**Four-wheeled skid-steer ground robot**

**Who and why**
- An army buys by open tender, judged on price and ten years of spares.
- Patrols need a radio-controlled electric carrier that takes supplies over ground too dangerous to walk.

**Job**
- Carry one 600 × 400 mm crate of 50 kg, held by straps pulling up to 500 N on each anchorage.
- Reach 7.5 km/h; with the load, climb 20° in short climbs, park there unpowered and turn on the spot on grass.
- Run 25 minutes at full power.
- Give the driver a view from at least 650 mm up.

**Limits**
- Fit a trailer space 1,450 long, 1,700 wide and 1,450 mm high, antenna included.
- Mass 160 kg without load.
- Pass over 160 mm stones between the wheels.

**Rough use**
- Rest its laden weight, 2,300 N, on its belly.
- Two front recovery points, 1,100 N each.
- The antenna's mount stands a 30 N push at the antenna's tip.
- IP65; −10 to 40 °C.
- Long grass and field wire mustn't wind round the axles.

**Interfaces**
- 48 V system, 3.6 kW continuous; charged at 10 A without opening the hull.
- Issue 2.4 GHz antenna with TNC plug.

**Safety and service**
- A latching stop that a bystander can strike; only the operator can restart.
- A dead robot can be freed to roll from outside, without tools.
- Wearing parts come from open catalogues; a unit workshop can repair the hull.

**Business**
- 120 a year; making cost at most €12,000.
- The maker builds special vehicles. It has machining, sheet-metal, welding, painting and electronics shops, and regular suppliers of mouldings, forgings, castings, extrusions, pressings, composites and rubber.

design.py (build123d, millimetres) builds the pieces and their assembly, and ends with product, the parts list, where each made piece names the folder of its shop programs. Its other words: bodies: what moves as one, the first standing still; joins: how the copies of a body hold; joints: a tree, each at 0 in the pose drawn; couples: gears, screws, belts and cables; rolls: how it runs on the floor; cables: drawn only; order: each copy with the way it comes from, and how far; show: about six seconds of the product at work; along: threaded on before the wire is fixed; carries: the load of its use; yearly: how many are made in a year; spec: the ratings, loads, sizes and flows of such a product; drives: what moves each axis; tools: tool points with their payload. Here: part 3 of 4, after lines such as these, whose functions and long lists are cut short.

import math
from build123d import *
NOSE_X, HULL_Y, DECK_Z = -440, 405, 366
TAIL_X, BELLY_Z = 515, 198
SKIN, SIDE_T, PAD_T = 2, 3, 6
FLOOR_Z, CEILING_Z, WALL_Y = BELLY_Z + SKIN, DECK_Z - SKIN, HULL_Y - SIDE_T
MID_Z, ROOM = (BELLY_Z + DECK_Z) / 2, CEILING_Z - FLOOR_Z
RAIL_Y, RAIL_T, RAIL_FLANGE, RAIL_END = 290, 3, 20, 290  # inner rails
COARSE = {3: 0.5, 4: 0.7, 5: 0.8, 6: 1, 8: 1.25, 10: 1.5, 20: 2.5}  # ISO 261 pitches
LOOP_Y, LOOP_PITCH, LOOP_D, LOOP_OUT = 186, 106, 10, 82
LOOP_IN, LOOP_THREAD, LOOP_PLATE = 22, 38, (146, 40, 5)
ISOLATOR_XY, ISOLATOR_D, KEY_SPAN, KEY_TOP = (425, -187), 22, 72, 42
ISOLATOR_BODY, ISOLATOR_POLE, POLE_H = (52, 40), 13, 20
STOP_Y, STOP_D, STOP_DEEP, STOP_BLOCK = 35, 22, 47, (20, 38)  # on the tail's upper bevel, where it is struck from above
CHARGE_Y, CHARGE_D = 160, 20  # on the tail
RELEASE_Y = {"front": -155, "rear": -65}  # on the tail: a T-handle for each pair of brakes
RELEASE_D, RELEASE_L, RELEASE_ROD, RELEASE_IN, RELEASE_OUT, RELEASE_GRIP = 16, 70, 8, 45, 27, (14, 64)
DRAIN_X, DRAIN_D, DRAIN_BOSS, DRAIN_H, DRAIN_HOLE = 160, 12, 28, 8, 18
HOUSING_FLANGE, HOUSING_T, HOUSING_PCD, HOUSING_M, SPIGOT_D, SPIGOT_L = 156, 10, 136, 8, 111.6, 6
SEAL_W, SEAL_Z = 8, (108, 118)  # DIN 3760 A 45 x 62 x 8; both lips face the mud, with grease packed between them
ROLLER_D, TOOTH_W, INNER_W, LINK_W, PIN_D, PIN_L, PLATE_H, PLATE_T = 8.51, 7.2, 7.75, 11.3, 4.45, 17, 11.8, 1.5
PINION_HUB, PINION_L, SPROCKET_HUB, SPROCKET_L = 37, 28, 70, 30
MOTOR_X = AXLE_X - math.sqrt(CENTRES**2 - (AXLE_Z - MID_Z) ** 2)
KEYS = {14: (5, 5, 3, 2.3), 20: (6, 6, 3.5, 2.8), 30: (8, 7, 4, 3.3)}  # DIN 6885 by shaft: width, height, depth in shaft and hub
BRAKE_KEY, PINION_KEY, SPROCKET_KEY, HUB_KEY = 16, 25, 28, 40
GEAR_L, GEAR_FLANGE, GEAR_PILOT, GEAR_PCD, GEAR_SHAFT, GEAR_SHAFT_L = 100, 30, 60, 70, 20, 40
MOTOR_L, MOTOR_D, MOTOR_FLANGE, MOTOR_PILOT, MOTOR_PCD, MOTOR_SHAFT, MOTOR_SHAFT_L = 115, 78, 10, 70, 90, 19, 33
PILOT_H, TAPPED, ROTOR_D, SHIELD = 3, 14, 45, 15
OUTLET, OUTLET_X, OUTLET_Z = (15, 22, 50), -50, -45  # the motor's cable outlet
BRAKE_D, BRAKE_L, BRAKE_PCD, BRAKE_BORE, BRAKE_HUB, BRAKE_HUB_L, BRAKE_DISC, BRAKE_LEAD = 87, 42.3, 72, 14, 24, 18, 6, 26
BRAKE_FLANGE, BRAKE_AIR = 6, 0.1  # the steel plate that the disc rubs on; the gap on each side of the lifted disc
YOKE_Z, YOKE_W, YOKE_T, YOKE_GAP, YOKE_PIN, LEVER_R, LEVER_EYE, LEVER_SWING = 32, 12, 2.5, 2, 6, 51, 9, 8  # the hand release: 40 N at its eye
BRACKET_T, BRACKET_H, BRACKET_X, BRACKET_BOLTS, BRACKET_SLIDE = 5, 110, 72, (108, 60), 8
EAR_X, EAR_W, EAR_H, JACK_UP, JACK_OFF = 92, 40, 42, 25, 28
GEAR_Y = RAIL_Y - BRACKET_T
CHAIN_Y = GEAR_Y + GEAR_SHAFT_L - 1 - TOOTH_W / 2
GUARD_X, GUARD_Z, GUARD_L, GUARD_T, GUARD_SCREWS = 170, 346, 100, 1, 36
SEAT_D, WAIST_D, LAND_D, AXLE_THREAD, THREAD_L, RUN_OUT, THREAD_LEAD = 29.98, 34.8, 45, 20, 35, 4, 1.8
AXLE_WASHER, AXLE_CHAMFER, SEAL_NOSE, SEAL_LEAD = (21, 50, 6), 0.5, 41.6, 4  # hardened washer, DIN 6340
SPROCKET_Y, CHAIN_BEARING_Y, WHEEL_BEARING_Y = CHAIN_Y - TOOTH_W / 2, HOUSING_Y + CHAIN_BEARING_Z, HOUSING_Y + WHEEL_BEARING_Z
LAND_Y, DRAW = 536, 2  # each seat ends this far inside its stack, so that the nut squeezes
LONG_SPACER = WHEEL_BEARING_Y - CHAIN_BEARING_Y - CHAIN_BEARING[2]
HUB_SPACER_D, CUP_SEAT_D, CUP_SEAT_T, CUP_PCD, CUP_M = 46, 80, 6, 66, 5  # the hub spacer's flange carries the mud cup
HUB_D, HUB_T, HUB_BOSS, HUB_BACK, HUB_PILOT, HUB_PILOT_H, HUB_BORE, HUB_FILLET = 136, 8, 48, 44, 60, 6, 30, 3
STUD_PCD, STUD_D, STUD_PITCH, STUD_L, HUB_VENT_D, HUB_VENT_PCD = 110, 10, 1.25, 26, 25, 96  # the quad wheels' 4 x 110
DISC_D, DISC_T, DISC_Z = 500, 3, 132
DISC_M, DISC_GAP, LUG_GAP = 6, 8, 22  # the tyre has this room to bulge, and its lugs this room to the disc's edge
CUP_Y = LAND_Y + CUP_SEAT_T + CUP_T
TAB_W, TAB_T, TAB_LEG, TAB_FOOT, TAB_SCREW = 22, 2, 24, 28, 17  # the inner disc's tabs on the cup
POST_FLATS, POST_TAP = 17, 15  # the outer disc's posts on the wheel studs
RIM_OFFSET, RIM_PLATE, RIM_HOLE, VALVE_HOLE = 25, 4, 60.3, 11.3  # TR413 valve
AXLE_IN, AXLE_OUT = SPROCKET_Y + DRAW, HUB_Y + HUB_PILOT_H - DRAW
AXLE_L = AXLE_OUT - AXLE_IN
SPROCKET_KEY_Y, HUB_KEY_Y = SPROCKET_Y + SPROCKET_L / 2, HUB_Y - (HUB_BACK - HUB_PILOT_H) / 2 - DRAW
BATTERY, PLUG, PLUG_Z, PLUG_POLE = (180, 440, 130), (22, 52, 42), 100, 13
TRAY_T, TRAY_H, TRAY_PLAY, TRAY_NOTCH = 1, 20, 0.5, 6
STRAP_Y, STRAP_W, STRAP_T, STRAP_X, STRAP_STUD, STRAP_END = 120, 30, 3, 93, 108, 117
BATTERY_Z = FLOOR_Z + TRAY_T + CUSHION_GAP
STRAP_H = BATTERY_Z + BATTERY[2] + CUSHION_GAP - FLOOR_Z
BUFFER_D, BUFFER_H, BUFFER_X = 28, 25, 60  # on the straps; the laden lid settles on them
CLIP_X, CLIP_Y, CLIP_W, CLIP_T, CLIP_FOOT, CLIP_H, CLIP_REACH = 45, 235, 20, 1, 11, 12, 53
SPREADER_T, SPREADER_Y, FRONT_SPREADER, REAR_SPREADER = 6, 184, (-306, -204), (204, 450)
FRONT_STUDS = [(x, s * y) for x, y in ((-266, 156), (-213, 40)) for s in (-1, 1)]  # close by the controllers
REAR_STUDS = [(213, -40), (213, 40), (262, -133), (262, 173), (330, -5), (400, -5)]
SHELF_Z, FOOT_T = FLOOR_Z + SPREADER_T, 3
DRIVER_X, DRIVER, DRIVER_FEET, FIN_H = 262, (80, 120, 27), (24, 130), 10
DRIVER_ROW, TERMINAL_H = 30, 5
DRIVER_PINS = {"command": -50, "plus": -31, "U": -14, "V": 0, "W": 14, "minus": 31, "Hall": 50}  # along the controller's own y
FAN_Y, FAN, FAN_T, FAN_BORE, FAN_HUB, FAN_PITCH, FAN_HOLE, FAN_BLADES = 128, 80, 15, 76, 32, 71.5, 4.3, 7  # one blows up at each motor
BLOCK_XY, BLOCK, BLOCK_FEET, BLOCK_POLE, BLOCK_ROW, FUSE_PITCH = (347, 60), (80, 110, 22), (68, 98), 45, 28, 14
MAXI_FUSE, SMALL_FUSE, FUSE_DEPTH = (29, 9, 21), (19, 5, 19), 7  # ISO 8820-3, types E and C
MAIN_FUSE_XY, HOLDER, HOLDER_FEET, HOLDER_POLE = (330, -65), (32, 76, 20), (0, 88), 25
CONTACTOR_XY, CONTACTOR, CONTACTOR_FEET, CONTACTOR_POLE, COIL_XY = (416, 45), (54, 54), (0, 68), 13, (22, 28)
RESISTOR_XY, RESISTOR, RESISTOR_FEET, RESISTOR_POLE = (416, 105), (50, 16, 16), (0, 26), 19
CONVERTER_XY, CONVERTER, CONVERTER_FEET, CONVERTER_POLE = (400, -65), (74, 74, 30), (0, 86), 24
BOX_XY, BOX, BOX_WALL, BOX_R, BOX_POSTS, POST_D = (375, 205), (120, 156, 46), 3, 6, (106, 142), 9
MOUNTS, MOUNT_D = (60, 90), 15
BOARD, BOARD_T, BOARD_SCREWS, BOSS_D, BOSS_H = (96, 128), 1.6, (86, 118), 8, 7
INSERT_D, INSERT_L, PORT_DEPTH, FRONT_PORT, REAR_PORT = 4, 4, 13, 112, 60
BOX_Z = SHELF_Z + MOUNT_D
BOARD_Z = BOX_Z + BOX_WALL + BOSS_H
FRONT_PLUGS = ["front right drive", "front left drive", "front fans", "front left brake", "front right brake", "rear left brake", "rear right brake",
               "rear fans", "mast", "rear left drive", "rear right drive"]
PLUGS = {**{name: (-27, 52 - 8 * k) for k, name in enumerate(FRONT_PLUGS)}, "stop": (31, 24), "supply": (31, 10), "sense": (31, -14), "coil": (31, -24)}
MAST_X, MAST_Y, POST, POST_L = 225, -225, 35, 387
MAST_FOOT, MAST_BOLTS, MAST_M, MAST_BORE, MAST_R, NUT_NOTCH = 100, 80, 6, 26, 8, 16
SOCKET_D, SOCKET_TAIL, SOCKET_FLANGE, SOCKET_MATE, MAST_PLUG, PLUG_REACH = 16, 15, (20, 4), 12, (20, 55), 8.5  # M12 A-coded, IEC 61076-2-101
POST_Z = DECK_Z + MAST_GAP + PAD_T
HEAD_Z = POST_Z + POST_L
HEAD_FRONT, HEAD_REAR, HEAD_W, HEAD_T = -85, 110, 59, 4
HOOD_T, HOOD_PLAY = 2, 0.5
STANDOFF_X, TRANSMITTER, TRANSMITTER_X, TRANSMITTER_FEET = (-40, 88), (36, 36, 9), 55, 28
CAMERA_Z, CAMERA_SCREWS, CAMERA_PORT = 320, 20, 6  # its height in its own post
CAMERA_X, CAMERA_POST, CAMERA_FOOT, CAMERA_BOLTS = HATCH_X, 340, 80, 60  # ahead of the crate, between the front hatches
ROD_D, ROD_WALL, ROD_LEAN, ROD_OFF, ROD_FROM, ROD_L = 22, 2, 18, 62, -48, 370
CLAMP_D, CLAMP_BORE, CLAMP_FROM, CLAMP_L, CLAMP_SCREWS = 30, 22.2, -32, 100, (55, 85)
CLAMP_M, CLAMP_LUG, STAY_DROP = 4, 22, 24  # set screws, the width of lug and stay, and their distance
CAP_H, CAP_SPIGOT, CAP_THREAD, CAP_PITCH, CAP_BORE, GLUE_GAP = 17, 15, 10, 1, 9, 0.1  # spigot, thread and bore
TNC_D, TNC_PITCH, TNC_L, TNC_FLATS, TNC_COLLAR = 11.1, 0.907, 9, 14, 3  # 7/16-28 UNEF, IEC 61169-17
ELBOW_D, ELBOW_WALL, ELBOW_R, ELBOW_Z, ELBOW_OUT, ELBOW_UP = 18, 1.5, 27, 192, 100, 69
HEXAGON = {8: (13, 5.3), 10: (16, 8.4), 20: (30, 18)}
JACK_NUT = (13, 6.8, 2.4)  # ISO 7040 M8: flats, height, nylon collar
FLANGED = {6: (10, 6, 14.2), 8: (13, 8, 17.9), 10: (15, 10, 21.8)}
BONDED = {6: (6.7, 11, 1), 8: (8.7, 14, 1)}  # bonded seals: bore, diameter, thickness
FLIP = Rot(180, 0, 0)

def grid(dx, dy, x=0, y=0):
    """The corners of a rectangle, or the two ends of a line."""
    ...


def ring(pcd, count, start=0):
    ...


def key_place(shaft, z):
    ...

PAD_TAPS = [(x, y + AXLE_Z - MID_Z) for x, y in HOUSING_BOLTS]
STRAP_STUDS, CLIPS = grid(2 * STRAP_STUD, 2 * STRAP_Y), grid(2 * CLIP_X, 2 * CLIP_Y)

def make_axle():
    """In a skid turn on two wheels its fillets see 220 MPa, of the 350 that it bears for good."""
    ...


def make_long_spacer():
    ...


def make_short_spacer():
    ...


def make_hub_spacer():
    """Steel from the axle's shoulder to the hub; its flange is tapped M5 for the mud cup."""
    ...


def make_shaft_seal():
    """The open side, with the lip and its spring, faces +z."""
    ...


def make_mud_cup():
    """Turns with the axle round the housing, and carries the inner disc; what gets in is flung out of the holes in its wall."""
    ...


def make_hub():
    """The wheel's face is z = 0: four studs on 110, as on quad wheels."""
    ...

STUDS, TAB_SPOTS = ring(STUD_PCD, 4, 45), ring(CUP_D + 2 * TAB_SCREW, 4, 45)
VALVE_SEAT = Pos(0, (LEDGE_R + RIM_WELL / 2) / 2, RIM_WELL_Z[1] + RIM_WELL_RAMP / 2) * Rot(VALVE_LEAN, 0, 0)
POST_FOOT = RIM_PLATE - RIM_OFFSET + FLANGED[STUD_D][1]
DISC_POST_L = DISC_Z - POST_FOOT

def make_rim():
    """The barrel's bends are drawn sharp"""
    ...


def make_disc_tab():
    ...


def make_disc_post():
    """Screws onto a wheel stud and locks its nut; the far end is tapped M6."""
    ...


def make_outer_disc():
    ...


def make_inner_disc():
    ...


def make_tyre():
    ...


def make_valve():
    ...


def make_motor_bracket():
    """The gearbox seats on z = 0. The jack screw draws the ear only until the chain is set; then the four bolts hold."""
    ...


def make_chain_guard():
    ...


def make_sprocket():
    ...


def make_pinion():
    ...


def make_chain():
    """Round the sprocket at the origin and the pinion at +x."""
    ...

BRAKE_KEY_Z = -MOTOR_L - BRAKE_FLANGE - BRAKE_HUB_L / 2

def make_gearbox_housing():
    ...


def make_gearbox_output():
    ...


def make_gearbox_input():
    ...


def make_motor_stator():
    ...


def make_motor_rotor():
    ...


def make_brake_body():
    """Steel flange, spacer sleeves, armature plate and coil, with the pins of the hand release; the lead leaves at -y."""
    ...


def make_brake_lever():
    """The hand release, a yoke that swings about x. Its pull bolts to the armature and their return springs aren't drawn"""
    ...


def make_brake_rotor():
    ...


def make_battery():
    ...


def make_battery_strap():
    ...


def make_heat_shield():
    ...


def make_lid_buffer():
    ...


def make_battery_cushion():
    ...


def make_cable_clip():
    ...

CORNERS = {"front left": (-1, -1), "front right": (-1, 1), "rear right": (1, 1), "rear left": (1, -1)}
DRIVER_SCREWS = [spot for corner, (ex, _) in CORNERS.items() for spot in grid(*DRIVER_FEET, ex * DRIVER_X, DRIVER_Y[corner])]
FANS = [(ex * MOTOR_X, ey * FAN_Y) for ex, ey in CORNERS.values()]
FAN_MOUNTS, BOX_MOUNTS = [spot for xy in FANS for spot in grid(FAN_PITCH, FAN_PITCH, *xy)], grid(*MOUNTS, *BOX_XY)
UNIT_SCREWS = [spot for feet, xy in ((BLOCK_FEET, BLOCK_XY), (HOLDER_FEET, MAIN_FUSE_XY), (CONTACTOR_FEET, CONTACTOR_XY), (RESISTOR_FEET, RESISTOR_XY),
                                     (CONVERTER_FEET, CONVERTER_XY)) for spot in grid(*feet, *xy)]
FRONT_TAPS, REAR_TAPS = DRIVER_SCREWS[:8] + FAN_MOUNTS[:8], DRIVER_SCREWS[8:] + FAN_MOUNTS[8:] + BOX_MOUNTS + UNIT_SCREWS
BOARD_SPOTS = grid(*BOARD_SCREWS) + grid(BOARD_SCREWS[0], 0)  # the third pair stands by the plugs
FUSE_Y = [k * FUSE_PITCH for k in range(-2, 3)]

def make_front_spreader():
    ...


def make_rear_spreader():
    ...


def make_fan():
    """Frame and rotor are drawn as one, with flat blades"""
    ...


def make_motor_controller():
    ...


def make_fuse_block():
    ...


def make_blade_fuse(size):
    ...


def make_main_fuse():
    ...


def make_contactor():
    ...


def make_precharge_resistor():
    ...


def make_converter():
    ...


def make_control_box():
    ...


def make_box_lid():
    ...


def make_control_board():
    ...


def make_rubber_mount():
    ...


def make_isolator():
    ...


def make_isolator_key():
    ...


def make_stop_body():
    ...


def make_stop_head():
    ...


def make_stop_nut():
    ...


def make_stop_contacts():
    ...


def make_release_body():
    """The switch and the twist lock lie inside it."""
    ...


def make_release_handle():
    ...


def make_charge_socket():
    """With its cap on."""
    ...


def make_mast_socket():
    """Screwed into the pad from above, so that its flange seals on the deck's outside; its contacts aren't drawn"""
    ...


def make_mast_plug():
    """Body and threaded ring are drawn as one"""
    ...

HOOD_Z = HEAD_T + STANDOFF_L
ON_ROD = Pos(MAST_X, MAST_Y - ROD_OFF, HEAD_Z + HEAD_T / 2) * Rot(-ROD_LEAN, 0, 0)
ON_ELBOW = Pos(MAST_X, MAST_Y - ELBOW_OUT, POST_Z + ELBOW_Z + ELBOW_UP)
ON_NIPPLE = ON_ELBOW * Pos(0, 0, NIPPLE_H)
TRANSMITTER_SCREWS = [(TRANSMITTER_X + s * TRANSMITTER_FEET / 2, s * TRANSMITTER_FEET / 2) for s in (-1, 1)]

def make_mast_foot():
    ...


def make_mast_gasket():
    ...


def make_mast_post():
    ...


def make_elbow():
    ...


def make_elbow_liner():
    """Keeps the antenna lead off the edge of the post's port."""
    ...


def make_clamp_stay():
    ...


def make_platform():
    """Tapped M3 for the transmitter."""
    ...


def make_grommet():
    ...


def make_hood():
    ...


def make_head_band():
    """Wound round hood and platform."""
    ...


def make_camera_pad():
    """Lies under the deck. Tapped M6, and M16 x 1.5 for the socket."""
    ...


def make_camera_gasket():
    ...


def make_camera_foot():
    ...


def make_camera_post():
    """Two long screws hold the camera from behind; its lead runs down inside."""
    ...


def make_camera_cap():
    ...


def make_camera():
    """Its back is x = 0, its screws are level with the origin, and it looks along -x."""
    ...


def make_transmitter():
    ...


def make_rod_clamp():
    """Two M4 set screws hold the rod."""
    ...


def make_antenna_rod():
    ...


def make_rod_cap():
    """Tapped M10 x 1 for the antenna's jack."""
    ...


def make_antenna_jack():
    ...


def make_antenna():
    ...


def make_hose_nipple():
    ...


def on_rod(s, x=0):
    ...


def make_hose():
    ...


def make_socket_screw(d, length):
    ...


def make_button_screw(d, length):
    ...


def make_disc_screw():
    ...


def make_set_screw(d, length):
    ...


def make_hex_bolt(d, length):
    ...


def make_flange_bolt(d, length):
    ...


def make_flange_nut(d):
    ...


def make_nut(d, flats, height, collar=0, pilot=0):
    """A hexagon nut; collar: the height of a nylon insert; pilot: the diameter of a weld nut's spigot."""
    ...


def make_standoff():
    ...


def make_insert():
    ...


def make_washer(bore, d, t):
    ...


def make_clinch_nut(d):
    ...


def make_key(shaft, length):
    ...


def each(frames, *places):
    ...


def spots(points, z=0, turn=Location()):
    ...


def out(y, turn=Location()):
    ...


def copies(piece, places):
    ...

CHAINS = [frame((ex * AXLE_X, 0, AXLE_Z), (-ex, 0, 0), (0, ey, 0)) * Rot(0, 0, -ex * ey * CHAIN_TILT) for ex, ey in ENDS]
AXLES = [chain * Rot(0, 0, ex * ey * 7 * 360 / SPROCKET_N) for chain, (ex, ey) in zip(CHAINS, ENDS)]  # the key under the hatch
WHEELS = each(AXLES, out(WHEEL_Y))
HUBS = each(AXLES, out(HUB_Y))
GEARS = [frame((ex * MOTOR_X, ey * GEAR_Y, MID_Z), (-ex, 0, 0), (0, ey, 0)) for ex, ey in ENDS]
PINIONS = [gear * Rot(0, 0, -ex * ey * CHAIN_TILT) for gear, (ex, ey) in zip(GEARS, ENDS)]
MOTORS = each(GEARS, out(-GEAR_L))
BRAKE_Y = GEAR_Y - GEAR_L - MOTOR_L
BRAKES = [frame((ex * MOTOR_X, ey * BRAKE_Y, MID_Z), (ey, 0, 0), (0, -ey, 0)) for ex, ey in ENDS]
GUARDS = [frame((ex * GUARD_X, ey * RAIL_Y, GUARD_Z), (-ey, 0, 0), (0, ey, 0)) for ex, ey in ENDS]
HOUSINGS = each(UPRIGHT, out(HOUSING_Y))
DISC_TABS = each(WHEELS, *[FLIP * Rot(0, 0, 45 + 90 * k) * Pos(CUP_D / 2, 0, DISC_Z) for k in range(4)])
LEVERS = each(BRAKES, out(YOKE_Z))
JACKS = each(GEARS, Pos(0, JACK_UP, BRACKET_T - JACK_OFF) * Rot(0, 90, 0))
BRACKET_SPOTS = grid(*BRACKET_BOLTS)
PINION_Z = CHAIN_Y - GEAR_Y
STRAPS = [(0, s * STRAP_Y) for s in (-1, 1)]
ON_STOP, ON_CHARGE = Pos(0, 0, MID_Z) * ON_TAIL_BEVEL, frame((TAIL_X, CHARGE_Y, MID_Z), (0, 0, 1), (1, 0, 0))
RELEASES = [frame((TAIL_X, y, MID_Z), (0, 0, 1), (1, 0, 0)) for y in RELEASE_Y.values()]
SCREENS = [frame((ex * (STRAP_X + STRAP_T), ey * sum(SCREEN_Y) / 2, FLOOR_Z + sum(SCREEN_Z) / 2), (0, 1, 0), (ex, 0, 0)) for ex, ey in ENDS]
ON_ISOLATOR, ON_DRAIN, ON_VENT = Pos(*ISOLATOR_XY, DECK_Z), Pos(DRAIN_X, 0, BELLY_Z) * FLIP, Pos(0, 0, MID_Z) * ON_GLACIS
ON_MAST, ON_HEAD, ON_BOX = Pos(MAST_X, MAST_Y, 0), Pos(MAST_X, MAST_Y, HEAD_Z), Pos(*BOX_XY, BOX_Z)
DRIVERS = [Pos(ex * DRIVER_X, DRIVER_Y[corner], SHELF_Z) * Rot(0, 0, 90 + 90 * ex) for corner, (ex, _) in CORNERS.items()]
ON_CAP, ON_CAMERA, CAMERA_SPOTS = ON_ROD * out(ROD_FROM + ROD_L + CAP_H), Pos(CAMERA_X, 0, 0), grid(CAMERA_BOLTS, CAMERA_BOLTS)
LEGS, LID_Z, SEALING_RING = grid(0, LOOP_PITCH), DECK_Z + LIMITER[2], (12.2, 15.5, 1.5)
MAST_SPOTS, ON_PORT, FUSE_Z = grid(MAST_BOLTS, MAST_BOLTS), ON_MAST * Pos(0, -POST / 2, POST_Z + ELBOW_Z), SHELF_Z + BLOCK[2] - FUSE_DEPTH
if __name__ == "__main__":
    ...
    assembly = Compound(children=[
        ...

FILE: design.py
        *copies(make_shaft_seal(), each(HOUSINGS, *[out(z) for z in SEAL_Z])),  # Shaft seal
        *copies(make_axle(), each(AXLES, out(AXLE_IN))),  # Axle
        *copies(make_sprocket(), each(AXLES, out(CHAIN_Y))),  # Sprocket
        *copies(make_key(HUB_BORE, SPROCKET_KEY), each(AXLES, key_place(HUB_BORE, SPROCKET_KEY_Y))),  # Sprocket key
        *copies(make_set_screw(8, 16), each(AXLES, key_place(HUB_BORE, CHAIN_Y + SPROCKET_L / 2) * out(KEYS[HUB_BORE][1] + 16))),  # Sprocket set screw
        *copies(make_short_spacer(), each(AXLES, out(SPROCKET_Y + SPROCKET_L))),  # Short spacer
        *copies(make_long_spacer(), each(AXLES, out(WHEEL_BEARING_Y - LONG_SPACER))),  # Long spacer
        *copies(make_washer(*AXLE_WASHER), each(AXLES, out(SPROCKET_Y, FLIP)) + each(HUBS, out(HUB_PILOT_H))),  # Axle washer
        *copies(make_nut(AXLE_THREAD, *HEXAGON[AXLE_THREAD], collar=6), each(AXLES, out(SPROCKET_Y - AXLE_WASHER[2], FLIP)) + each(HUBS, out(HUB_PILOT_H + AXLE_WASHER[2]))),  # Axle nut
        *copies(make_hub_spacer(), each(AXLES, out(LAND_Y))),  # Hub spacer
        *copies(make_mud_cup(), each(AXLES, out(CUP_Y, FLIP))),  # Mud cup
        *copies(make_button_screw(CUP_M, 8), each(AXLES, *spots(ring(CUP_PCD, 4), CUP_Y))),  # Cup screw
        *copies(make_key(HUB_BORE, HUB_KEY), each(AXLES, key_place(HUB_BORE, HUB_KEY_Y))),  # Hub key
        *copies(make_hub(), HUBS),  # Hub
        *copies(make_rim(), WHEELS),  # Rim
        *copies(make_valve(), each(WHEELS, VALVE_SEAT)),  # Tyre valve
        *copies(make_tyre(), WHEELS),  # Tyre
        *copies(make_flange_nut(STUD_D), each(HUBS, *spots(STUDS, RIM_PLATE))),  # Wheel nut
        *copies(make_disc_post(), each(WHEELS, *spots(STUDS, POST_FOOT))),  # Disc post
        *copies(make_disc_tab(), DISC_TABS),  # Disc tab
        *copies(make_clinch_nut(DISC_M), each(DISC_TABS, Pos(TAB_SCREW, 0, -TAB_T) * FLIP)),  # Disc clinch nut
        *copies(make_outer_disc(), each(WHEELS, out(DISC_Z))),  # Outer disc
        *copies(make_inner_disc(), each(WHEELS, out(-DISC_Z, FLIP))),  # Inner disc
        *copies(make_disc_screw(), each(WHEELS, *spots(STUDS, DISC_Z + DISC_T), *spots(TAB_SPOTS, -DISC_Z - DISC_T, FLIP))),  # Disc screw
        *copies(make_motor_bracket(), GEARS),  # Motor bracket
        *copies(make_flange_bolt(8, 16), each(GEARS, *spots(BRACKET_SPOTS, 0, FLIP))),  # Bracket bolt
        *copies(make_hex_bolt(8, 100), each(JACKS, out(MOTOR_X + PAD_T / 2))),  # Jack screw
        *copies(make_nut(8, *JACK_NUT), each(JACKS, out(EAR_X - BRACKET_T, FLIP))),  # Jack nut
        *copies(make_gearbox_housing(), GEARS),  # Gearbox housing
        *copies(make_gearbox_output(), PINIONS),  # Gearbox output
        *copies(make_gearbox_input(), GEARS),  # Gearbox input
        *copies(make_socket_screw(6, 16), each(GEARS, *spots(ring(GEAR_PCD, 4, 45), BRACKET_T))),  # Gearbox screw
        *copies(make_motor_stator(), MOTORS),  # Motor stator
        *copies(make_motor_rotor(), MOTORS),  # Motor rotor
        *copies(make_socket_screw(5, 20), each(MOTORS, *spots(ring(MOTOR_PCD, 4, 45), -MOTOR_FLANGE, FLIP))),  # Motor screw
        *copies(make_brake_body(), BRAKES),  # Brake body
        *copies(make_brake_rotor(), each(MOTORS, out(-MOTOR_L - BRAKE_FLANGE - BRAKE_AIR, FLIP))),  # Brake rotor
        *copies(make_brake_lever(), LEVERS),  # Brake lever
        *copies(make_key(BRAKE_BORE, BRAKE_KEY), each(MOTORS, key_place(BRAKE_BORE, BRAKE_KEY_Z))),  # Brake key
        *copies(make_socket_screw(4, 50), each(BRAKES, *spots(ring(BRAKE_PCD, 3, 90), BRAKE_L))),  # Brake screw
        *copies(make_pinion(), each(PINIONS, out(PINION_Z, FLIP))),  # Pinion
        *copies(make_key(GEAR_SHAFT, PINION_KEY), each(PINIONS, key_place(GEAR_SHAFT, PINION_Z + (TOOTH_W - PINION_L) / 2))),  # Pinion key
        *copies(make_set_screw(6, 6), each(PINIONS, key_place(GEAR_SHAFT, PINION_Z - PINION_L / 2) * out(KEYS[GEAR_SHAFT][1] + 6))),  # Pinion set screw
        *copies(make_chain(), each(CHAINS, out(CHAIN_Y))),  # Chain
        *copies(make_chain_guard(), each(GUARDS, out(RAIL_T))),  # Chain guard
        *copies(make_clinch_nut(5), each(GUARDS, *spots(grid(GUARD_SCREWS, 0), RAIL_T + GUARD_T))),  # Guard clinch nut
        *copies(make_button_screw(5, 8), each(GUARDS, *spots(grid(GUARD_SCREWS, 0), 0, FLIP))),  # Guard screw
        Location((0, 0, BATTERY_Z)) * make_battery(),  # Battery-1
        *copies(make_battery_cushion(), spots(STRAPS, FLOOR_Z + TRAY_T) + spots(STRAPS, BATTERY_Z + BATTERY[2])),  # Battery cushion
        *copies(make_battery_strap(), spots(STRAPS, FLOOR_Z)),  # Battery strap
        *copies(make_heat_shield(), SCREENS),  # Heat shield
        *copies(make_lid_buffer(), spots([(x, y) for _, y in STRAPS for x in (-BUFFER_X, BUFFER_X)], FLOOR_Z + STRAP_H + STRAP_T)),  # Lid buffer
        *copies(make_cable_clip(), [Location((x, y, FLOOR_Z), (0, 0, 0 if y > 0 else 180)) for x, y in CLIPS]),  # Cable clip
        *copies(make_flange_nut(6), spots(FRONT_STUDS + REAR_STUDS, SHELF_Z) + spots(STRAP_STUDS, FLOOR_Z + STRAP_T) + spots(CLIPS, FLOOR_Z + CLIP_T)),  # Stud nut
        Location((0, 0, FLOOR_Z)) * make_front_spreader(),  # Front spreader-1
        Location((0, 0, FLOOR_Z)) * make_rear_spreader(),  # Rear spreader-1
        *copies(make_motor_controller(), DRIVERS),  # Motor controller
        Location((*BLOCK_XY, SHELF_Z)) * make_fuse_block(),  # Fuse block-1
        *copies(make_blade_fuse(MAXI_FUSE), spots([(BLOCK_XY[0], BLOCK_XY[1] + y) for y in FUSE_Y[:4]], FUSE_Z)),  # Drive fuse
        Location((BLOCK_XY[0], BLOCK_XY[1] + FUSE_Y[4], FUSE_Z)) * make_blade_fuse(SMALL_FUSE),  # Converter fuse-1
        Location((*MAIN_FUSE_XY, SHELF_Z)) * make_main_fuse(),  # Main fuse-1
        Location((*CONTACTOR_XY, SHELF_Z)) * make_contactor(),  # Contactor-1
        Location((*RESISTOR_XY, SHELF_Z)) * make_precharge_resistor(),  # Precharge resistor-1
        Location((*CONVERTER_XY, SHELF_Z)) * make_converter(),  # Converter-1
        *copies(make_socket_screw(4, 8), spots(DRIVER_SCREWS + UNIT_SCREWS, SHELF_Z + FOOT_T)),  # Unit screw
        *copies(make_rubber_mount(), spots(FAN_MOUNTS + BOX_MOUNTS, SHELF_Z)),  # Rubber mount
        *copies(make_fan(), spots(FANS, BOX_Z)),  # Fan
        *copies(make_button_screw(4, 20), spots(FAN_MOUNTS, BOX_Z + FAN_T)),  # Fan screw
        ON_BOX * make_control_box(),  # Control box-1
        *copies(make_button_screw(4, 8), each([ON_BOX], *spots(grid(*MOUNTS), BOX_WALL))),  # Mount screw
        *copies(make_insert(), each([ON_BOX], *spots(BOARD_SPOTS, BOX_WALL + BOSS_H), *spots(grid(*BOX_POSTS), BOX[2]))),  # Insert
        Location((*BOX_XY, BOARD_Z)) * make_control_board(),  # Control board-1
        *copies(make_socket_screw(3, 6), each([ON_BOX], *spots(BOARD_SPOTS, BOX_WALL + BOSS_H + BOARD_T))),  # Board screw
        ON_BOX * out(BOX[2]) * make_box_lid(),  # Box lid-1
        *copies(make_socket_screw(3, 8), each([ON_BOX], *spots(grid(*BOX_POSTS), BOX[2] + BOX_WALL))),  # Box screw
        ON_ISOLATOR * make_isolator(),  # Isolator-1

        ON_ISOLATOR * make_nut(ISOLATOR_D, 26, 2.5),  # Isolator nut-1
        ON_ISOLATOR * make_isolator_key(),  # Isolator key-1
        ON_STOP * make_stop_body(),  # Stop button body-1
        ON_STOP * make_stop_head(),  # Stop button head-1
        ON_STOP * make_stop_nut(),  # Stop button nut-1
        ON_STOP * make_stop_contacts(),  # Stop button contacts-1
        *copies(make_release_body(), RELEASES),  # Release body
        *copies(make_release_handle(), RELEASES),  # Release handle
        *copies(make_nut(RELEASE_D, 20, 3), each(RELEASES, out(-SKIN, FLIP))),  # Release nut
        ON_CHARGE * make_charge_socket(),  # Charge socket-1
        ON_CHARGE * out(-SKIN, FLIP) * make_nut(CHARGE_D, 24, 3),  # Charge socket nut-1
        *copies(make_mast_socket(), each([ON_MAST, ON_CAMERA], out(DECK_Z))),  # Mast socket
        *copies(make_mast_plug(), each([ON_MAST, ON_CAMERA], out(DECK_Z + SOCKET_FLANGE[1] - PLUG_REACH))),  # Mast plug
        ON_MAST * out(DECK_Z) * make_mast_gasket(),  # Mast gasket-1
        ON_MAST * out(POST_Z - PAD_T) * make_mast_foot(),  # Mast foot-1
        *copies(make_washer(*BONDED[MAST_M]), each([ON_MAST], *spots(MAST_SPOTS, POST_Z)) + each([ON_CAMERA], *spots(CAMERA_SPOTS, POST_Z))),  # Mast bolt seal
        *copies(make_flange_bolt(MAST_M, 20), each([ON_MAST], *spots(MAST_SPOTS, POST_Z + BONDED[MAST_M][2])) + each([ON_CAMERA], *spots(CAMERA_SPOTS, POST_Z + BONDED[MAST_M][2]))),  # Mast bolt
        ON_MAST * out(POST_Z) * make_mast_post(),  # Mast post-1
        ON_PORT * make_elbow(),  # Elbow-1
        ON_PORT * make_elbow_liner(),  # Elbow liner-1
        ON_HEAD * out(-STAY_DROP) * make_clamp_stay(),  # Clamp stay-1
        ON_HEAD * make_platform(),  # Platform-1
        ON_HEAD * make_grommet(),  # Grommet-1
        ON_HEAD * make_hood(),  # Hood-1
        ON_HEAD * make_head_band(),  # Head band-1
        *copies(make_standoff(), [ON_HEAD * Pos(x, 0, HEAD_T) for x in STANDOFF_X]),  # Standoff
        *copies(make_button_screw(4, 10), [ON_HEAD * Pos(x, 0, 0) * end for end in (FLIP, out(HOOD_Z + HOOD_T)) for x in STANDOFF_X]),  # Hood screw
        ON_CAMERA * out(CEILING_Z - PAD_T) * make_camera_pad(),  # Camera pad-1
        ON_CAMERA * out(DECK_Z) * make_camera_gasket(),  # Camera gasket-1
        ON_CAMERA * out(POST_Z - PAD_T, Rot(0, 0, 180)) * make_camera_foot(),  # Camera foot-1
        ON_CAMERA * out(POST_Z) * make_camera_post(),  # Camera post-1
        ON_CAMERA * out(POST_Z + CAMERA_POST) * make_camera_cap(),  # Camera cap-1
        ON_CAMERA * Pos(-POST / 2, 0, POST_Z + CAMERA_Z) * make_camera(),  # Camera-1
        *copies(make_socket_screw(3, 40), [ON_CAMERA * Pos(POST / 2, y, POST_Z + CAMERA_Z) * Rot(0, 90, 0) for _, y in grid(0, CAMERA_SCREWS)]),  # Camera screw
        ON_HEAD * Pos(TRANSMITTER_X, 0, HEAD_T) * make_transmitter(),  # Video transmitter-1
        *copies(make_socket_screw(3, 12), each([ON_HEAD], *spots(TRANSMITTER_SCREWS, HEAD_T + TRANSMITTER[2]))),  # Transmitter screw
        ON_ROD * out(CLAMP_FROM) * make_rod_clamp(),  # Rod clamp-1
        *copies(make_set_screw(CLAMP_M, 5), [ON_ROD * Pos(ROD_D / 2 + 5, 0, CLAMP_FROM + z) * Rot(0, 90, 0) for z in CLAMP_SCREWS]),  # Rod set screw
        ON_ROD * out(ROD_FROM) * make_antenna_rod(),  # Antenna rod-1
        ON_ROD * out(ROD_FROM + ROD_L) * make_rod_cap(),  # Rod cap-1
        ON_CAP * make_antenna_jack(),  # Antenna jack-1
        ON_CAP * out(TNC_COLLAR) * make_antenna(),  # Antenna-1
        ON_ELBOW * make_hose_nipple(),  # Hose nipple-1
        ON_NIPPLE * make_hose(),  # Hose-1
    ])


# ---- The harness
BEND = 3.1  # bend radius, in cable diameters
SHEATH_D, WIRE_D, BOWDEN_R = 5, 1.5, 40
LANE_Y, LANE_PITCH, LANE_Z = RAIL_Y - 6, 7, FLOOR_Z + 3  # along each rail, under the clips
PORT_Z, PLUG_TOP = BOX_Z + BOX[2] - PORT_DEPTH / 2, BOARD_Z + BOARD_T + 6
DROP_X, AISLE_X = BOX_XY[0] - BOX[0] / 2 - 19, DRIVER_X - DRIVER[0] / 2 - 6  # before the control box; between controllers and fans
AISLE_Z, HOP_Z, HIGH_Z = (BOX_Z - 4, BOX_Z + 2, BOX_Z + 8), 254, 300  # three layers in the aisle, one just over the terminals, one over the motors' leads
RED, BLACK, GREY = "red rubber", "black rubber", "grey rubber"


def cable(d, finish, *corners, r=None, ends=("hull", "hull")):
    """A cable through these corners, with round bends; ends: the bodies that hold its ends."""
    corners, r = [Vector(*c) for c in corners], r or BEND * d
    ways = [(b - a).normalized() for a, b in zip(corners, corners[1:])]
    points = [(ends[0], corners[0], ways[0])]
    for corner, a, b in zip(corners[1:], ways, ways[1:]):
        half = math.radians(a.get_angle(b)) / 2
        reach = r * math.tan(half)
        if half > 0.005:
            arc = [(corner - a * reach, a), (corner + (b - a).normalized() * (r / math.cos(half) - r), (a + b).normalized()), (corner + b * reach, b)]
            points += [("hull", *point) for point in arc]
    points.append((ends[1], corners[-1], ways[-1]))
    return {"d": d, "finish": finish, "through": [[body, [round(v, 2) for v in p], [round(v, 3) for v in way]] for body, p, way in points]}


def above(point, z):
    return (*point[:2], z)


def hop(d, finish, a, b, z, *between):
    """Up from one terminal, across at z by these places, and down onto the other."""
    return cable(d, finish, a, *[above(point, z) for point in (a, *between, b)], b)


def terminal(xy, dx, dy, height):
    return (xy[0] + dx, xy[1] + dy, SHELF_Z + height)


def on_driver(corner, pin):
    """The four controllers are one part, so each pin is found in the controller's own frame."""
    return tuple((DRIVERS[list(CORNERS).index(corner)] * Pos(DRIVER_ROW, DRIVER_PINS[pin], DRIVER[2] + TERMINAL_H)).position)


def on_brake(corner):
    ex, ey = CORNERS[corner]
    return (ex * MOTOR_X, ey * (BRAKE_Y - BRAKE_LEAD), MID_Z - BRAKE_D / 2 - 2)


def from_board(name, x):
    """Up from a plug, and out through the box's port as far as x."""
    plug = (BOX_XY[0] + PLUGS[name][0], BOX_XY[1] + PLUGS[name][1], PLUG_TOP)
    return [plug, above(plug, PORT_Z), (x, plug[1], PORT_Z)]


def forward(name, x):
    """From the board down to its lane at the right rail, and along that as far as x."""
    way, lane = from_board(name, DROP_X), LANE_Y - FRONT_PLUGS.index(name) * LANE_PITCH
    return [*way, above(way[-1], LANE_Z), (DROP_X - 25, way[-1][1], LANE_Z), (DROP_X - 60, lane, LANE_Z), (x, lane, LANE_Z)]


def into_aisle(name, z):
    way = from_board(name, DROP_X)
    return [*way, above(way[-1], z), (AISLE_X, way[-1][1], z)]


def power_cables():
    top, plug_x, plug_z = BLOCK[2] + TERMINAL_H, BATTERY[0] / 2 + PLUG[0], BATTERY_Z + PLUG_Z - 8
    plus, minus = (terminal(BLOCK_XY, 0, s * BLOCK_POLE, BLOCK[2] + POLE_H) for s in (1, -1))
    fused, common = ([terminal(BLOCK_XY, s * BLOCK_ROW, y, top) for y in FUSE_Y] for s in (-1, 1))
    fuse_in, fuse_out = (terminal(MAIN_FUSE_XY, 0, s * HOLDER_POLE, HOLDER[2] + POLE_H) for s in (1, -1))
    live, switched = (terminal(CONTACTOR_XY, s * CONTACTOR_POLE, 0, CONTACTOR[1] + POLE_H) for s in (1, -1))
    lug_z = CEILING_Z - ISOLATOR_BODY[1] - POLE_H + 5
    key_in, key_out = ((ISOLATOR_XY[0] + s * ISOLATOR_POLE, ISOLATOR_XY[1] + 4, lug_z) for s in (-1, 1))
    feed = [terminal(CONVERTER_XY, x, y, CONVERTER[2] + TERMINAL_H) for x, y in grid(2 * CONVERTER_POLE, 2 * CONVERTER_POLE)]
    resistor = [terminal(RESISTOR_XY, s * RESISTOR_POLE, 0, RESISTOR[2] + TERMINAL_H) for s in (-1, 1)]
    lug = lambda stud, dx, dy, down=5: (stud[0] + dx, stud[1] + dy, stud[2] - down)
    cables = [
        cable(10, RED, (plug_x, -PLUG_POLE, plug_z), (250, -PLUG_POLE, plug_z), above(fuse_in, plug_z), fuse_in),
        cable(10, BLACK, (plug_x, PLUG_POLE, plug_z), above(minus, plug_z), minus),
        cable(10, RED, fuse_out, above(fuse_out, lug_z), (key_in[0], key_in[1] + 50, lug_z), key_in),
        cable(10, RED, key_out, above(live, lug_z + 15), live),
        hop(10, RED, switched, plus, live[2] + 32),
        *[cable(2.5, RED, end, above(end, stud[2] - 3), lug(stud, 0, 4, 3)) for end, stud in zip(resistor, (switched, live))],
        cable(3, RED, lug(live, 0, 4, 8), (live[0], 95, live[2] - 8), (fused[4][0] + 14, 95, live[2] - 8), above(fused[4], live[2] - 8), fused[4]),
        hop(3, RED, common[4], feed[0], 276, (384, 70), (384, -60)),
        cable(3, BLACK, lug(minus, 4, 0), (feed[1][0] - 8, minus[1] - 5, HOP_Z), above(feed[1], HOP_Z), feed[1]),
        cable(6, BLACK, (TAIL_X - 16, CHARGE_Y, MID_Z), (470, CHARGE_Y, MID_Z), (420, 110, 325), (240, 0, 325), (190, 0, plug_z + 22), (plug_x, 0, plug_z + 22)),
        cable(5, BLACK, *from_board("supply", 478), (478, feed[3][1], PORT_Z), above(feed[3], PORT_Z), feed[3]),
        cable(3, GREY, *from_board("sense", 471), (471, 0, HOP_Z - 3), (471, feed[0][1], HOP_Z - 3), above(lug(feed[0], 3, 0), HOP_Z - 3), lug(feed[0], 3, 0, 0)),
        hop(5, RED, fused[3], on_driver("rear right", "plus"), HOP_Z, (290, 123)), hop(5, BLACK, common[3], on_driver("rear right", "minus"), HIGH_Z - 10, (335, 67)),
        hop(5, RED, fused[2], on_driver("rear left", "plus"), HOP_Z, (282, 50), (282, -21)), hop(5, BLACK, common[2], on_driver("rear left", "minus"), HIGH_Z - 18, (335, 53), (290, 53), (290, -83)),
    ]
    # To the front controllers: down beside the rear spreader, along the left rail, and up in the nose
    for k, (start, x, z, corner, pin) in enumerate([(fused[0], 298, HOP_Z + 4, "front left", "plus"), (fused[1], 306, HOP_Z + 12, "front right", "plus"),
                                                    (common[0], 358, HOP_Z + 8, "front left", "minus"), (common[1], 366, HOP_Z + 15, "front right", "minus")]):
        lane, nose, end = (3 - k) * LANE_PITCH - LANE_Y, -272 - LANE_PITCH * (k // 2 + k % 2 * 2), on_driver(corner, pin)
        way = [start, above(start, z), (x, start[1] - 24, z), (x, -210, z), (x, -210, LANE_Z), (x, lane, LANE_Z), (nose, lane, LANE_Z), (nose, lane, HIGH_Z + 10)]
        cables.append(cable(5, RED if pin == "plus" else BLACK, *way, (nose, end[1], HIGH_Z + 10), above(end, HIGH_Z + 10), end))
    for corner, (ex, ey) in CORNERS.items():
        x, y = MOTOR_X - OUTLET_X, GEAR_Y - GEAR_L + OUTLET_Z
        for k, (finish, off, pin) in enumerate((("yellow rubber", -12, "U"), ("green rubber", -4, "V"), ("blue rubber", 4, "W"), (GREY, 16, "Hall"))):
            end, turn, z = on_driver(corner, pin), ex * (x + 41 + 5 * k), HOP_Z + 3 + 3 * k
            cables.append(cable(4, finish, (ex * x, ey * (y + off), MID_Z), (turn, ey * (y + off), MID_Z), (turn, end[1], z), above(end, z), end))
    return cables


def signal_cables():
    low, middle, high = AISLE_Z
    fan_y, fan_z, coil = FAN_Y + FAN / 2, BOX_Z + 2, terminal(CONTACTOR_XY, *COIL_XY, 20)
    stop = [tuple((ON_STOP * Pos(0, s * STOP_BLOCK[1] / 2, 12 - STOP_DEEP)).position) for s in (1, -1)]
    switches = [(x, RELEASE_Y[end], MID_Z + RELEASE_D / 2) for x, end in ((stop[0][0], "rear"), (485, "rear"), (485, "front"))]
    cables = [
        cable(4, GREY, *from_board("coil", 464), (464, coil[1], PORT_Z), above(coil, PORT_Z), coil),
        cable(5, GREY, *from_board("stop", 486), (486, 120, PORT_Z), (stop[0][0], 90, stop[0][2]), stop[0]),
        cable(3, GREY, stop[1], above(switches[0], stop[1][2]), switches[0]), hop(3, GREY, *switches[1:], HIGH_Z + 5),
        cable(3, BLACK, *forward("front fans", -130), (-170, 245, fan_z), (-170, fan_y, fan_z)),
        cable(3, BLACK, *into_aisle("rear fans", low - 6), (MOTOR_X, 196, fan_z), (MOTOR_X, fan_y, fan_z)),
        *[cable(3, BLACK, (x, FAN_Y - FAN / 2, fan_z), (x, FAN / 2 - FAN_Y, fan_z)) for x in (25 - MOTOR_X, MOTOR_X - 25)],
        cable(4, BLACK, *into_aisle("mast", high), (AISLE_X, MAST_Y + 35, high), (MAST_X, MAST_Y, high), (MAST_X, MAST_Y, DECK_Z - SOCKET_TAIL)),
    ]
    for corner, x, z in (("front left", -258, HIGH_Z + 5), ("front right", -264, HIGH_Z)):
        way, end = forward(corner + " drive", x), on_driver(corner, "command")
        cables.append(cable(4, GREY, *way, above(way[-1], z), (x, end[1], z), above(end, z), end))
    for corner, z in (("front left", middle), ("front right", low)):
        way, end = forward(corner + " brake", -AISLE_X + 6 * (z == low)), on_brake(corner)
        cables.append(cable(4, BLACK, *way, (-AISLE_X, 200, z), (-AISLE_X, end[1], z), above(end, z), end))
    for corner, z in (("rear left", low), ("rear right", middle)):
        end = on_brake(corner)
        cables.append(cable(4, BLACK, *into_aisle(corner + " brake", z), (AISLE_X, end[1], z), above(end, z), end))
    right, left = (on_driver(corner, "command") for corner in ("rear right", "rear left"))
    cables += [cable(4, GREY, *from_board("rear right drive", right[0]), above(right, PORT_Z), right),
               cable(4, GREY, *from_board("rear left drive", 282), (282, 150, 275), (282, left[1], 275), above(left, 275), left)]

    # In the mast; its cable has a hand's length to spare in the post, so that the mast lifts off its plug
    head, lid, sender = HEAD_Z + HEAD_T + 5, HEAD_Z + HEAD_T + TRANSMITTER[2], MAST_X + TRANSMITTER_X - TRANSMITTER[0] / 2 + 10
    lane = 4 * LANE_PITCH - LANE_Y  # the camera's, beside the power cables
    plug_top, elbow_y, elbow_z = DECK_Z + SOCKET_FLANGE[1] - PLUG_REACH + MAST_PLUG[1], MAST_Y - ELBOW_OUT, POST_Z + ELBOW_Z
    return cables + [
        cable(5, BLACK, (MAST_X, MAST_Y, plug_top), (MAST_X, MAST_Y, plug_top + 40), (MAST_X, MAST_Y + 3, elbow_z), (MAST_X, MAST_Y + 3, head + 22), (sender, MAST_Y + 3, head + 22), (sender, MAST_Y + 3, lid)),
        cable(2.5, BLACK, (sender, MAST_Y - 4, lid), (sender, MAST_Y - 4, head + 14), (MAST_X, MAST_Y - 4, head + 14), (MAST_X, MAST_Y - 4, elbow_z), (MAST_X, elbow_y + 16, elbow_z),
              (MAST_X, elbow_y, elbow_z + 16), (MAST_X, elbow_y, ON_NIPPLE.position.Z + 16), on_rod(ROD_FROM - 12), on_rod(ROD_FROM + ROD_L + CAP_H - TAPPED + 4)),
        # The camera's lead: down its post to the deck's socket, and on along the left rail to the mast's socket
        cable(3, BLACK, (CAMERA_X - POST / 2, 0, POST_Z + CAMERA_Z), (CAMERA_X, 0, POST_Z + CAMERA_Z), (CAMERA_X, 0, plug_top)),
        cable(3, BLACK, (CAMERA_X, 0, DECK_Z - SOCKET_TAIL), (CAMERA_X, 0, LANE_Z), (CAMERA_X, lane, LANE_Z), (MAST_X, lane, LANE_Z),
              (MAST_X, MAST_Y - 5, LANE_Z), (MAST_X, MAST_Y - 5, DECK_Z - SOCKET_TAIL)),
    ]


def release_cables():
    """Each sheath bears on the left brake's lever, and its wire runs on to the right one."""
    z, y, cables = MID_Z + LEVER_R, BRAKE_Y - YOKE_Z, []
    ways = {"front": [(340, RELEASE_Y["front"], MID_Z), (270, -165, z), (170, -238, z), (-MOTOR_X, -238, z)], "rear": [(312, RELEASE_Y["rear"], MID_Z), (250, -140, z), (MOTOR_X, -140, z)]}
    for end, way in ways.items():
        x, way, left = way[-1][0], [(TAIL_X - RELEASE_IN, RELEASE_Y[end], MID_Z), *way], f"{end} left lever"
        wire = cable(WIRE_D, STAINLESS, *way, (x, -y, z), r=BOWDEN_R, ends=(f"{end} release", left))
        wire["through"].append([f"{end} right lever", [round(x, 2), round(y, 2), z], [0, 1, 0]])
        cables += [cable(SHEATH_D, BLACK, *way, (x, -y - YOKE_T / 2, z), r=BOWDEN_R, ends=("hull", left)), wire]
    return cables


# ---- The product
def some(name, first, count=1):
    return [f"{name}-{first + k}" for k in range(count)]


def at(k, *names):
    """The copies at corner k; (name, n) where each corner has n of them."""
    return [c for name in names for c in (some(name, k + 1) if isinstance(name, str) else some(name[0], k * name[1] + 1, name[1]))]


def put(names, *path):
    return {"put": [names] if isinstance(names, str) else names, **({"path": [list(move) for move in path]} if path else {})}


def group(name, *steps):
    return {"group": name, "steps": list(steps)}


def thread(d, pitch, a, b, male=False):
    point = lambda p: [0, 0, p] if isinstance(p, (int, float)) else list(p)
    return {"male": male, "d": d, "pitch": pitch, "from": point(a), "to": point(b)}


def taps(points, d, a, b):
    return [thread(d, COARSE[d], (x, y, a), (x, y, b)) for x, y in points]


def made(name, material, finish, **more):
    return {name: {"folder": name.lower().replace(" ", "_"), "material": material, "finish": finish, **more}}


def unit(name, sold_as, material, finish, grams, *threads):
    return {name: {"bought": sold_as, "material": material, "finish": finish, "grams": grams, **({"threads": list(threads)} if threads else {})}}


def flange_nut(name, d, grams, pitch=None):
    size = f"M{d} x {pitch}" if pitch else f"M{d}"
    return unit(name, f"serrated flange nut {size}, class 8, zinc plated, DIN 6923", "steel, class 8", ZINC, grams, thread(d, pitch or COARSE[d], 0, FLANGED[d][1]))


def flange_bolt(name, d, length, grams, finish="zinc steel"):
    return unit(name, f"hex flange bolt M{d} x {length}, class 8.8, zinc plated, DIN 6921", "steel, class 8.8", finish, grams, thread(d, COARSE[d], 0, -length, True))


def lock_nut(name, d, pitch, flats, height, grams):
    return unit(name, f"hex lock nut M{d}x{pitch}, {flats} across flats, {height} high", "brass", "nickel", grams, thread(d, pitch, 0, height))


def bonded_seal(name, d, grams):
    bore, outside, t = BONDED[d]
    return unit(name, f"bonded seal M{d}, {bore} x {outside} x {t}, nitrile, 400 bar", "steel with a nitrile lip", ZINC, grams)


def key(name, shaft, length, grams):
    return unit(name, f"parallel key DIN6885 A {KEYS[shaft][0]} x {KEYS[shaft][1]} x {length}, steel C45", "steel C45", "bright steel", grams)


S235, DC01, SHEET_ALLOY, BAR_ALLOY = "mild steel S235", "steel DC01", "aluminium 5052-H32", "aluminium 6061-T6"
GREEN, MAST_GREEN, HEAD_GREEN, OLIVE, ZINC = "#35605a paint", "#22352e paint", "#285243 paint", "#464935", "zinc steel"
STAINLESS = "stainless steel"
WHEEL = "quad wheel, sold mounted: low-pressure knobby tubeless tyre 600 x 280, 2 ply, 150 kg, on a steel rim 8 x 8 AT with safety humps, 4 x 110, with valve TR413"
BEARING_6007, BEARING_6206 = "deep groove ball bearing 6007-2RS C4, 35 x 62 x 14", "deep groove ball bearing 6206-2RS C4, 30 x 62 x 16"
GEARBOX = "planetary gearbox 80 mm, two stages, 20:1, 110 N m, clamp input 19, keyed output 20 for 4 kN radial"
MOTOR = "brushless motor 48 V 750 W, 3000 rpm, 2.4 N m, 80 mm frame, Hall sensors, thermistor, rear shaft"
BRAKE = "spring-applied brake 4 N m, 24 V, bore 14, 87 x 42.3, flange, with hand release"
RELEASE = "push-pull cable control with T-handle, twist lock and NC switch, sealed, M16 x 1.5, with its Bowden cable"
ISOLATOR = "battery isolator switch 48 V 200 A, IP66, with red detent key"
STOP = "emergency stop button 22 mm, 40 mm head, twist release, 2 NC"

PIECES = {
    **made("Belly", S235, GREEN), **made("Deck", S235, GREEN), **made("Side", S235, GREEN), **made("Rail", S235, GREEN),
    **made("Cross tube", S235, GREEN), **made("Cross bar", S235, GREEN), **made("Jack lug", S235, GREEN), **made("Battery tray", DC01, GREEN),
    **made("Skid plate", "structural steel S355", GREEN), **made("Lashing lug", S235, GREEN), **made("Stop guard", S235, GREEN),
    **made("Mast pad", S235, GREEN, threads=[*taps(MAST_SPOTS, MAST_M, PAD_T, 0), thread(SOCKET_D, 1.5, 0, PAD_T)]),
    **made("Bearing pad", S235, GREEN, threads=taps(PAD_TAPS, HOUSING_M, 0, PAD_T)),
    **made("Drain boss", S235, GREEN, threads=[thread(DRAIN_D, 1.5, DRAIN_H, -SKIN)]),
    **made("Main lid", SHEET_ALLOY, GREEN), **made("Rear lid", SHEET_ALLOY, GREEN), **made("Hatch", SHEET_ALLOY, GREEN), **made("Tail hatch", SHEET_ALLOY, GREEN),
    **made("Main gasket", "foam", "black foam"), **made("Rear gasket", "foam", "black foam"), **made("Hatch gasket", "foam", "black foam"), **made("Tail gasket", "foam", "black foam"),
    **made("Tow loop", "stainless steel 304", STAINLESS, threads=[thread(LOOP_D, COARSE[LOOP_D], (x, y, 0), (x, y, LOOP_THREAD), True) for x, y in LEGS]),
    **made("Loop plate", S235, ZINC),
    **made("Axle", "alloy steel 42CrMo4", ZINC,
           threads=[thread(AXLE_THREAD, COARSE[AXLE_THREAD], a, b, True) for a, b in ((-THREAD_L, -RUN_OUT), (AXLE_L + THREAD_L, AXLE_L + RUN_OUT))]),
    **made("Short spacer", S235, ZINC), **made("Long spacer", S235, ZINC), **made("Hub spacer", S235, ZINC, threads=taps(ring(CUP_PCD, 4), CUP_M, CUP_SEAT_T, 0)),
    **made("Bearing housing", "aluminium A356", "black paint"), **made("Mud cup", SHEET_ALLOY, "black paint"), **made("Disc tab", SHEET_ALLOY, "black paint"),
    **made("Housing gasket", "rubber NBR", BLACK),
    **made("Disc post", BAR_ALLOY, "aluminium", threads=[thread(STUD_D, STUD_PITCH, 0, POST_TAP), thread(DISC_M, COARSE[DISC_M], DISC_POST_L, DISC_POST_L - POST_TAP)]),
    **made("Outer disc", "HDPE", OLIVE + " plastic"), **made("Inner disc", "HDPE", OLIVE + " plastic"),
    **made("Motor bracket", S235, ZINC), **made("Chain guard", DC01, ZINC), **made("Battery strap", S235, ZINC), **made("Cable clip", DC01, ZINC),
    **made("Battery cushion", "foam", "black foam"), **made("Heat shield", DC01, ZINC),
    **made("Front spreader", BAR_ALLOY, "aluminium", threads=taps(FRONT_TAPS, 4, SPREADER_T, 0)),
    **made("Rear spreader", BAR_ALLOY, "aluminium", threads=taps(REAR_TAPS, 4, SPREADER_T, 0)),
    **made("Control box", "ASA", "light grey plastic"), **made("Box lid", "ASA", "light grey plastic"), **made("Control board", "FR4", "green"),
    **made("Camera pad", S235, GREEN, threads=[*taps(CAMERA_SPOTS, MAST_M, PAD_T, 0), thread(SOCKET_D, 1.5, 0, PAD_T)]),
    **made("Camera foot", S235, MAST_GREEN), **made("Camera post", S235, MAST_GREEN), **made("Camera cap", S235, MAST_GREEN), **made("Camera gasket", "rubber EPDM", BLACK),
    **made("Mast foot", S235, MAST_GREEN), **made("Mast post", S235, MAST_GREEN), **made("Elbow", S235, MAST_GREEN), **made("Mast gasket", "rubber EPDM", BLACK),
    **made("Platform", S235, HEAD_GREEN, threads=taps(TRANSMITTER_SCREWS, 3, HEAD_T, 0)), **made("Hood", SHEET_ALLOY, HEAD_GREEN), **made("Clamp stay", S235, HEAD_GREEN),
    **made("Rod clamp", S235, HEAD_GREEN, threads=[thread(CLAMP_M, COARSE[CLAMP_M], (CLAMP_D / 2, 0, z), (CLAMP_BORE / 2, 0, z)) for z in CLAMP_SCREWS]),
    **made("Antenna rod", "phenolic laminate", "#1f4d38 plastic"),
    **made("Hose nipple", "PVC", "white plastic"),
    **made("Rod cap", BAR_ALLOY, "black anodised aluminium", threads=[thread(CAP_THREAD, CAP_PITCH, CAP_H, CAP_H - TAPPED)]),
    **unit("Wheel bearing outer ring", BEARING_6007, "bearing steel 100Cr6 with rubber seals", "bright steel", 103), **unit("Wheel bearing inner ring", BEARING_6007, "bearing steel 100Cr6", "bright steel", 52),
    **unit("Chain bearing outer ring", BEARING_6206, "bearing steel 100Cr6 with rubber seals", "bright steel", 133), **unit("Chain bearing inner ring", BEARING_6206, "bearing steel 100Cr6", "bright steel", 66),
    "Circlip": {"bought": "bore circlip DIN 472 62 x 2, groove 65 x 2.15", "material": "spring steel", "finish": "blackened spring steel", "grams": 12},
    **unit("Shaft seal", "rotary shaft seal 45 x 62 x 8, type A, nbr", "rubber", BLACK, 25),
    **unit("Axle washer", "hardened washer M20, 21 x 50 x 6, DIN 6340", "steel C45, hardened", ZINC, 76),
    **unit("Hub", "quad hub 4 x 110 with four studs M10 x 1.25, bore 30, keyway 8", "steel", ZINC, 1190, *[thread(STUD_D, STUD_PITCH, (x, y, 0), (x, y, STUD_L), True) for x, y in STUDS]),
    **unit("Sprocket", "sprocket 08B-1, 26 teeth, hardened, bore 30, keyway 8", "steel C45", "steel", 960,
           thread(8, COARSE[8], (SPROCKET_HUB / 2, 0, SPROCKET_L / 2), (HUB_BORE / 2 + KEYS[HUB_BORE][3], 0, SPROCKET_L / 2))),
    **unit("Pinion", "sprocket 08B-1, 13 teeth, hardened, bore 20, keyway 6", "steel C45", "steel", 205,
           thread(6, COARSE[6], (PINION_HUB / 2, 0, PINION_L / 2), (GEAR_SHAFT / 2 + KEYS[GEAR_SHAFT][3], 0, PINION_L / 2))),
    **unit("Chain", "roller chain 08B-1, simplex, 48 pitches, with connecting link", "steel", "grey steel", 430),  # one piece, drawn taut; it is set to 3 of sag
    **unit("Gearbox housing", GEARBOX, "steel and aluminium", "black paint", 1500, *taps(ring(GEAR_PCD, 4, 45), 6, 0, -TAPPED), *taps(ring(MOTOR_PCD, 4, 45), 5, -GEAR_L, TAPPED - GEAR_L)),
    **unit("Gearbox output", GEARBOX, "steel", "bright steel", 600), **unit("Gearbox input", GEARBOX, "steel", "bright steel", 200),
    **unit("Motor stator", MOTOR, "aluminium, electrical steel and copper", "aluminium", 1800, *taps(ring(BRAKE_PCD, 6, 30), 4, -MOTOR_L, TAPPED - 2 - MOTOR_L)),
    **unit("Motor rotor", MOTOR, "steel and magnets", "bright steel", 800),
    **unit("Brake body", BRAKE, S235, ZINC, 1083), **unit("Brake lever", BRAKE, S235, ZINC, 40), **unit("Brake rotor", BRAKE, "steel hub, aluminium disc with linings", "black linings", 80),
    **key("Sprocket key", HUB_BORE, SPROCKET_KEY, 11.5), **key("Hub key", HUB_BORE, HUB_KEY, 17), **key("Pinion key", GEAR_SHAFT, PINION_KEY, 6.7), **key("Brake key", BRAKE_BORE, BRAKE_KEY, 2.9),
    **unit("Tyre", WHEEL, "rubber", "#2b2624 rubber", 8200), **unit("Rim", WHEEL, "steel", OLIVE + " paint", 2350), **unit("Tyre valve", WHEEL, "rubber", BLACK, 8),
    **unit("Disc screw", "button head screw with collar M6 x 12, ISO 7380-2, A2", "stainless steel 304", OLIVE + " paint", 5, thread(DISC_M, COARSE[DISC_M], 0, -12, True)),
    **unit("Fan", "axial fan 80 x 80 x 15, 24 V 2.4 W, 55 m3/h, for air to 90 C", "pbt, glass-filled", "black plastic", 60),
    **unit("Lid buffer", "self-adhesive rubber buffer 28 x 25", "rubber", BLACK, 18),
    **unit("Battery", "lithium battery pack 48 V 40 Ah, 200 A, with protection board, thermistor, fused charging port, keyed plugs and two carrying handles", "cells in an aluminium case", "#20304a paint", 14000),
    **unit("Motor controller", "brushless motor controller 48 V 40 A, reversible, with enable input, current and speed outputs and thermal derating", "aluminium", "aluminium", 450),
    **unit("Fuse block", "fuse block 58 V 150 A, four maxi ways on a bus and one separate standard way, with minus bus", "PBT and copper", "black plastic", 260),
    **unit("Drive fuse", "maxi blade fuse 58 V 40 A", "PA6 and zinc", "orange plastic", 6), **unit("Converter fuse", "standard blade fuse 58 V 5 A", "PA6 and zinc", "tan plastic", 1.4),
    **unit("Main fuse", "bolt-down fuse 70 V 150 A in its holder", "PBT and copper", "grey plastic", 120),
    **unit("Contactor", "sealed DC contactor 200 A, coil 24 V 3 W, with auxiliary NC contact", "PBT and copper", "light grey plastic", 400),
    **unit("Precharge resistor", "aluminium-clad resistor 100 ohm 50 W", "aluminium", "gold", 30),
    **unit("Converter", "potted DC converter 48 V to 24 V, 6 A", "aluminium", "aluminium", 280),
    **unit("Video transmitter", "video transmitter with two-way serial data link, 2.4 GHz, 12 V, 1 W, MMCX socket, potted in a metal case, IP67", "aluminium", "red paint", 25),
    **unit("Camera", "wide-angle driving camera 12 V, IP67", "aluminium and glass", "black plastic", 45, *[thread(3, COARSE[3], (0, y, 0), (-7, y, 0)) for _, y in grid(0, CAMERA_SCREWS)]),
    **unit("Antenna", "2.4 GHz ball-head antenna on a bendable stalk, TNC plug", "sheathed copper", "black plastic", 40, thread(TNC_D, TNC_PITCH, 0, TNC_L + 1)),
    **unit("Antenna jack", "TNC bulkhead jack, M10 x 1, on 0.9 m of RG316 with an MMCX plug, 4 across", "brass", "nickel", 24,
           thread(CAP_THREAD, CAP_PITCH, 0, 4 - TAPPED, True), thread(TNC_D, TNC_PITCH, TNC_COLLAR, TNC_COLLAR + TNC_L, True)),
    **unit("Head band", "self-adhesive cloth tape, 25 wide, three turns", "fabric", "#1f4d38 plastic", 4),
    **unit("Hose", "rubber hose 12 x 18", "rubber", BLACK, 14), **unit("Elbow liner", "silicone sleeve 12 x 15", "silicone", BLACK, 10),
    **unit("Grommet", "push-in rubber grommet for a 20 mm hole, bore 15, 4 mm panel", "rubber", BLACK, 2),
    # Isolator, stop button, release controls, sockets and vent are sold with their own panel gaskets, which aren't drawn
    **unit("Isolator", ISOLATOR, "PA6 and copper", "black plastic", 180, thread(ISOLATOR_D, 1, 0, 12, True)), **unit("Isolator key", ISOLATOR, "PA6", "#e2452c plastic", 22),
    **unit("Stop button body", STOP, "pa6", "black plastic", 14, thread(STOP_D, 1.5, -13, -0.5, True)), **unit("Stop button head", STOP, "pa6", "red plastic", 14),
    **unit("Stop button nut", STOP, "pa6", "grey plastic", 4, thread(STOP_D, 1.5, -SKIN - 6, -SKIN)), **unit("Stop button contacts", STOP, "pa6", "grey plastic", 28),
    **unit("Charge socket", "panel charging socket, 2 poles, 60 V 10 A, IP67, with cap, M20 x 1.5", "pa6", "black plastic", 20, thread(CHARGE_D, 1.5, 0, -16, True)),
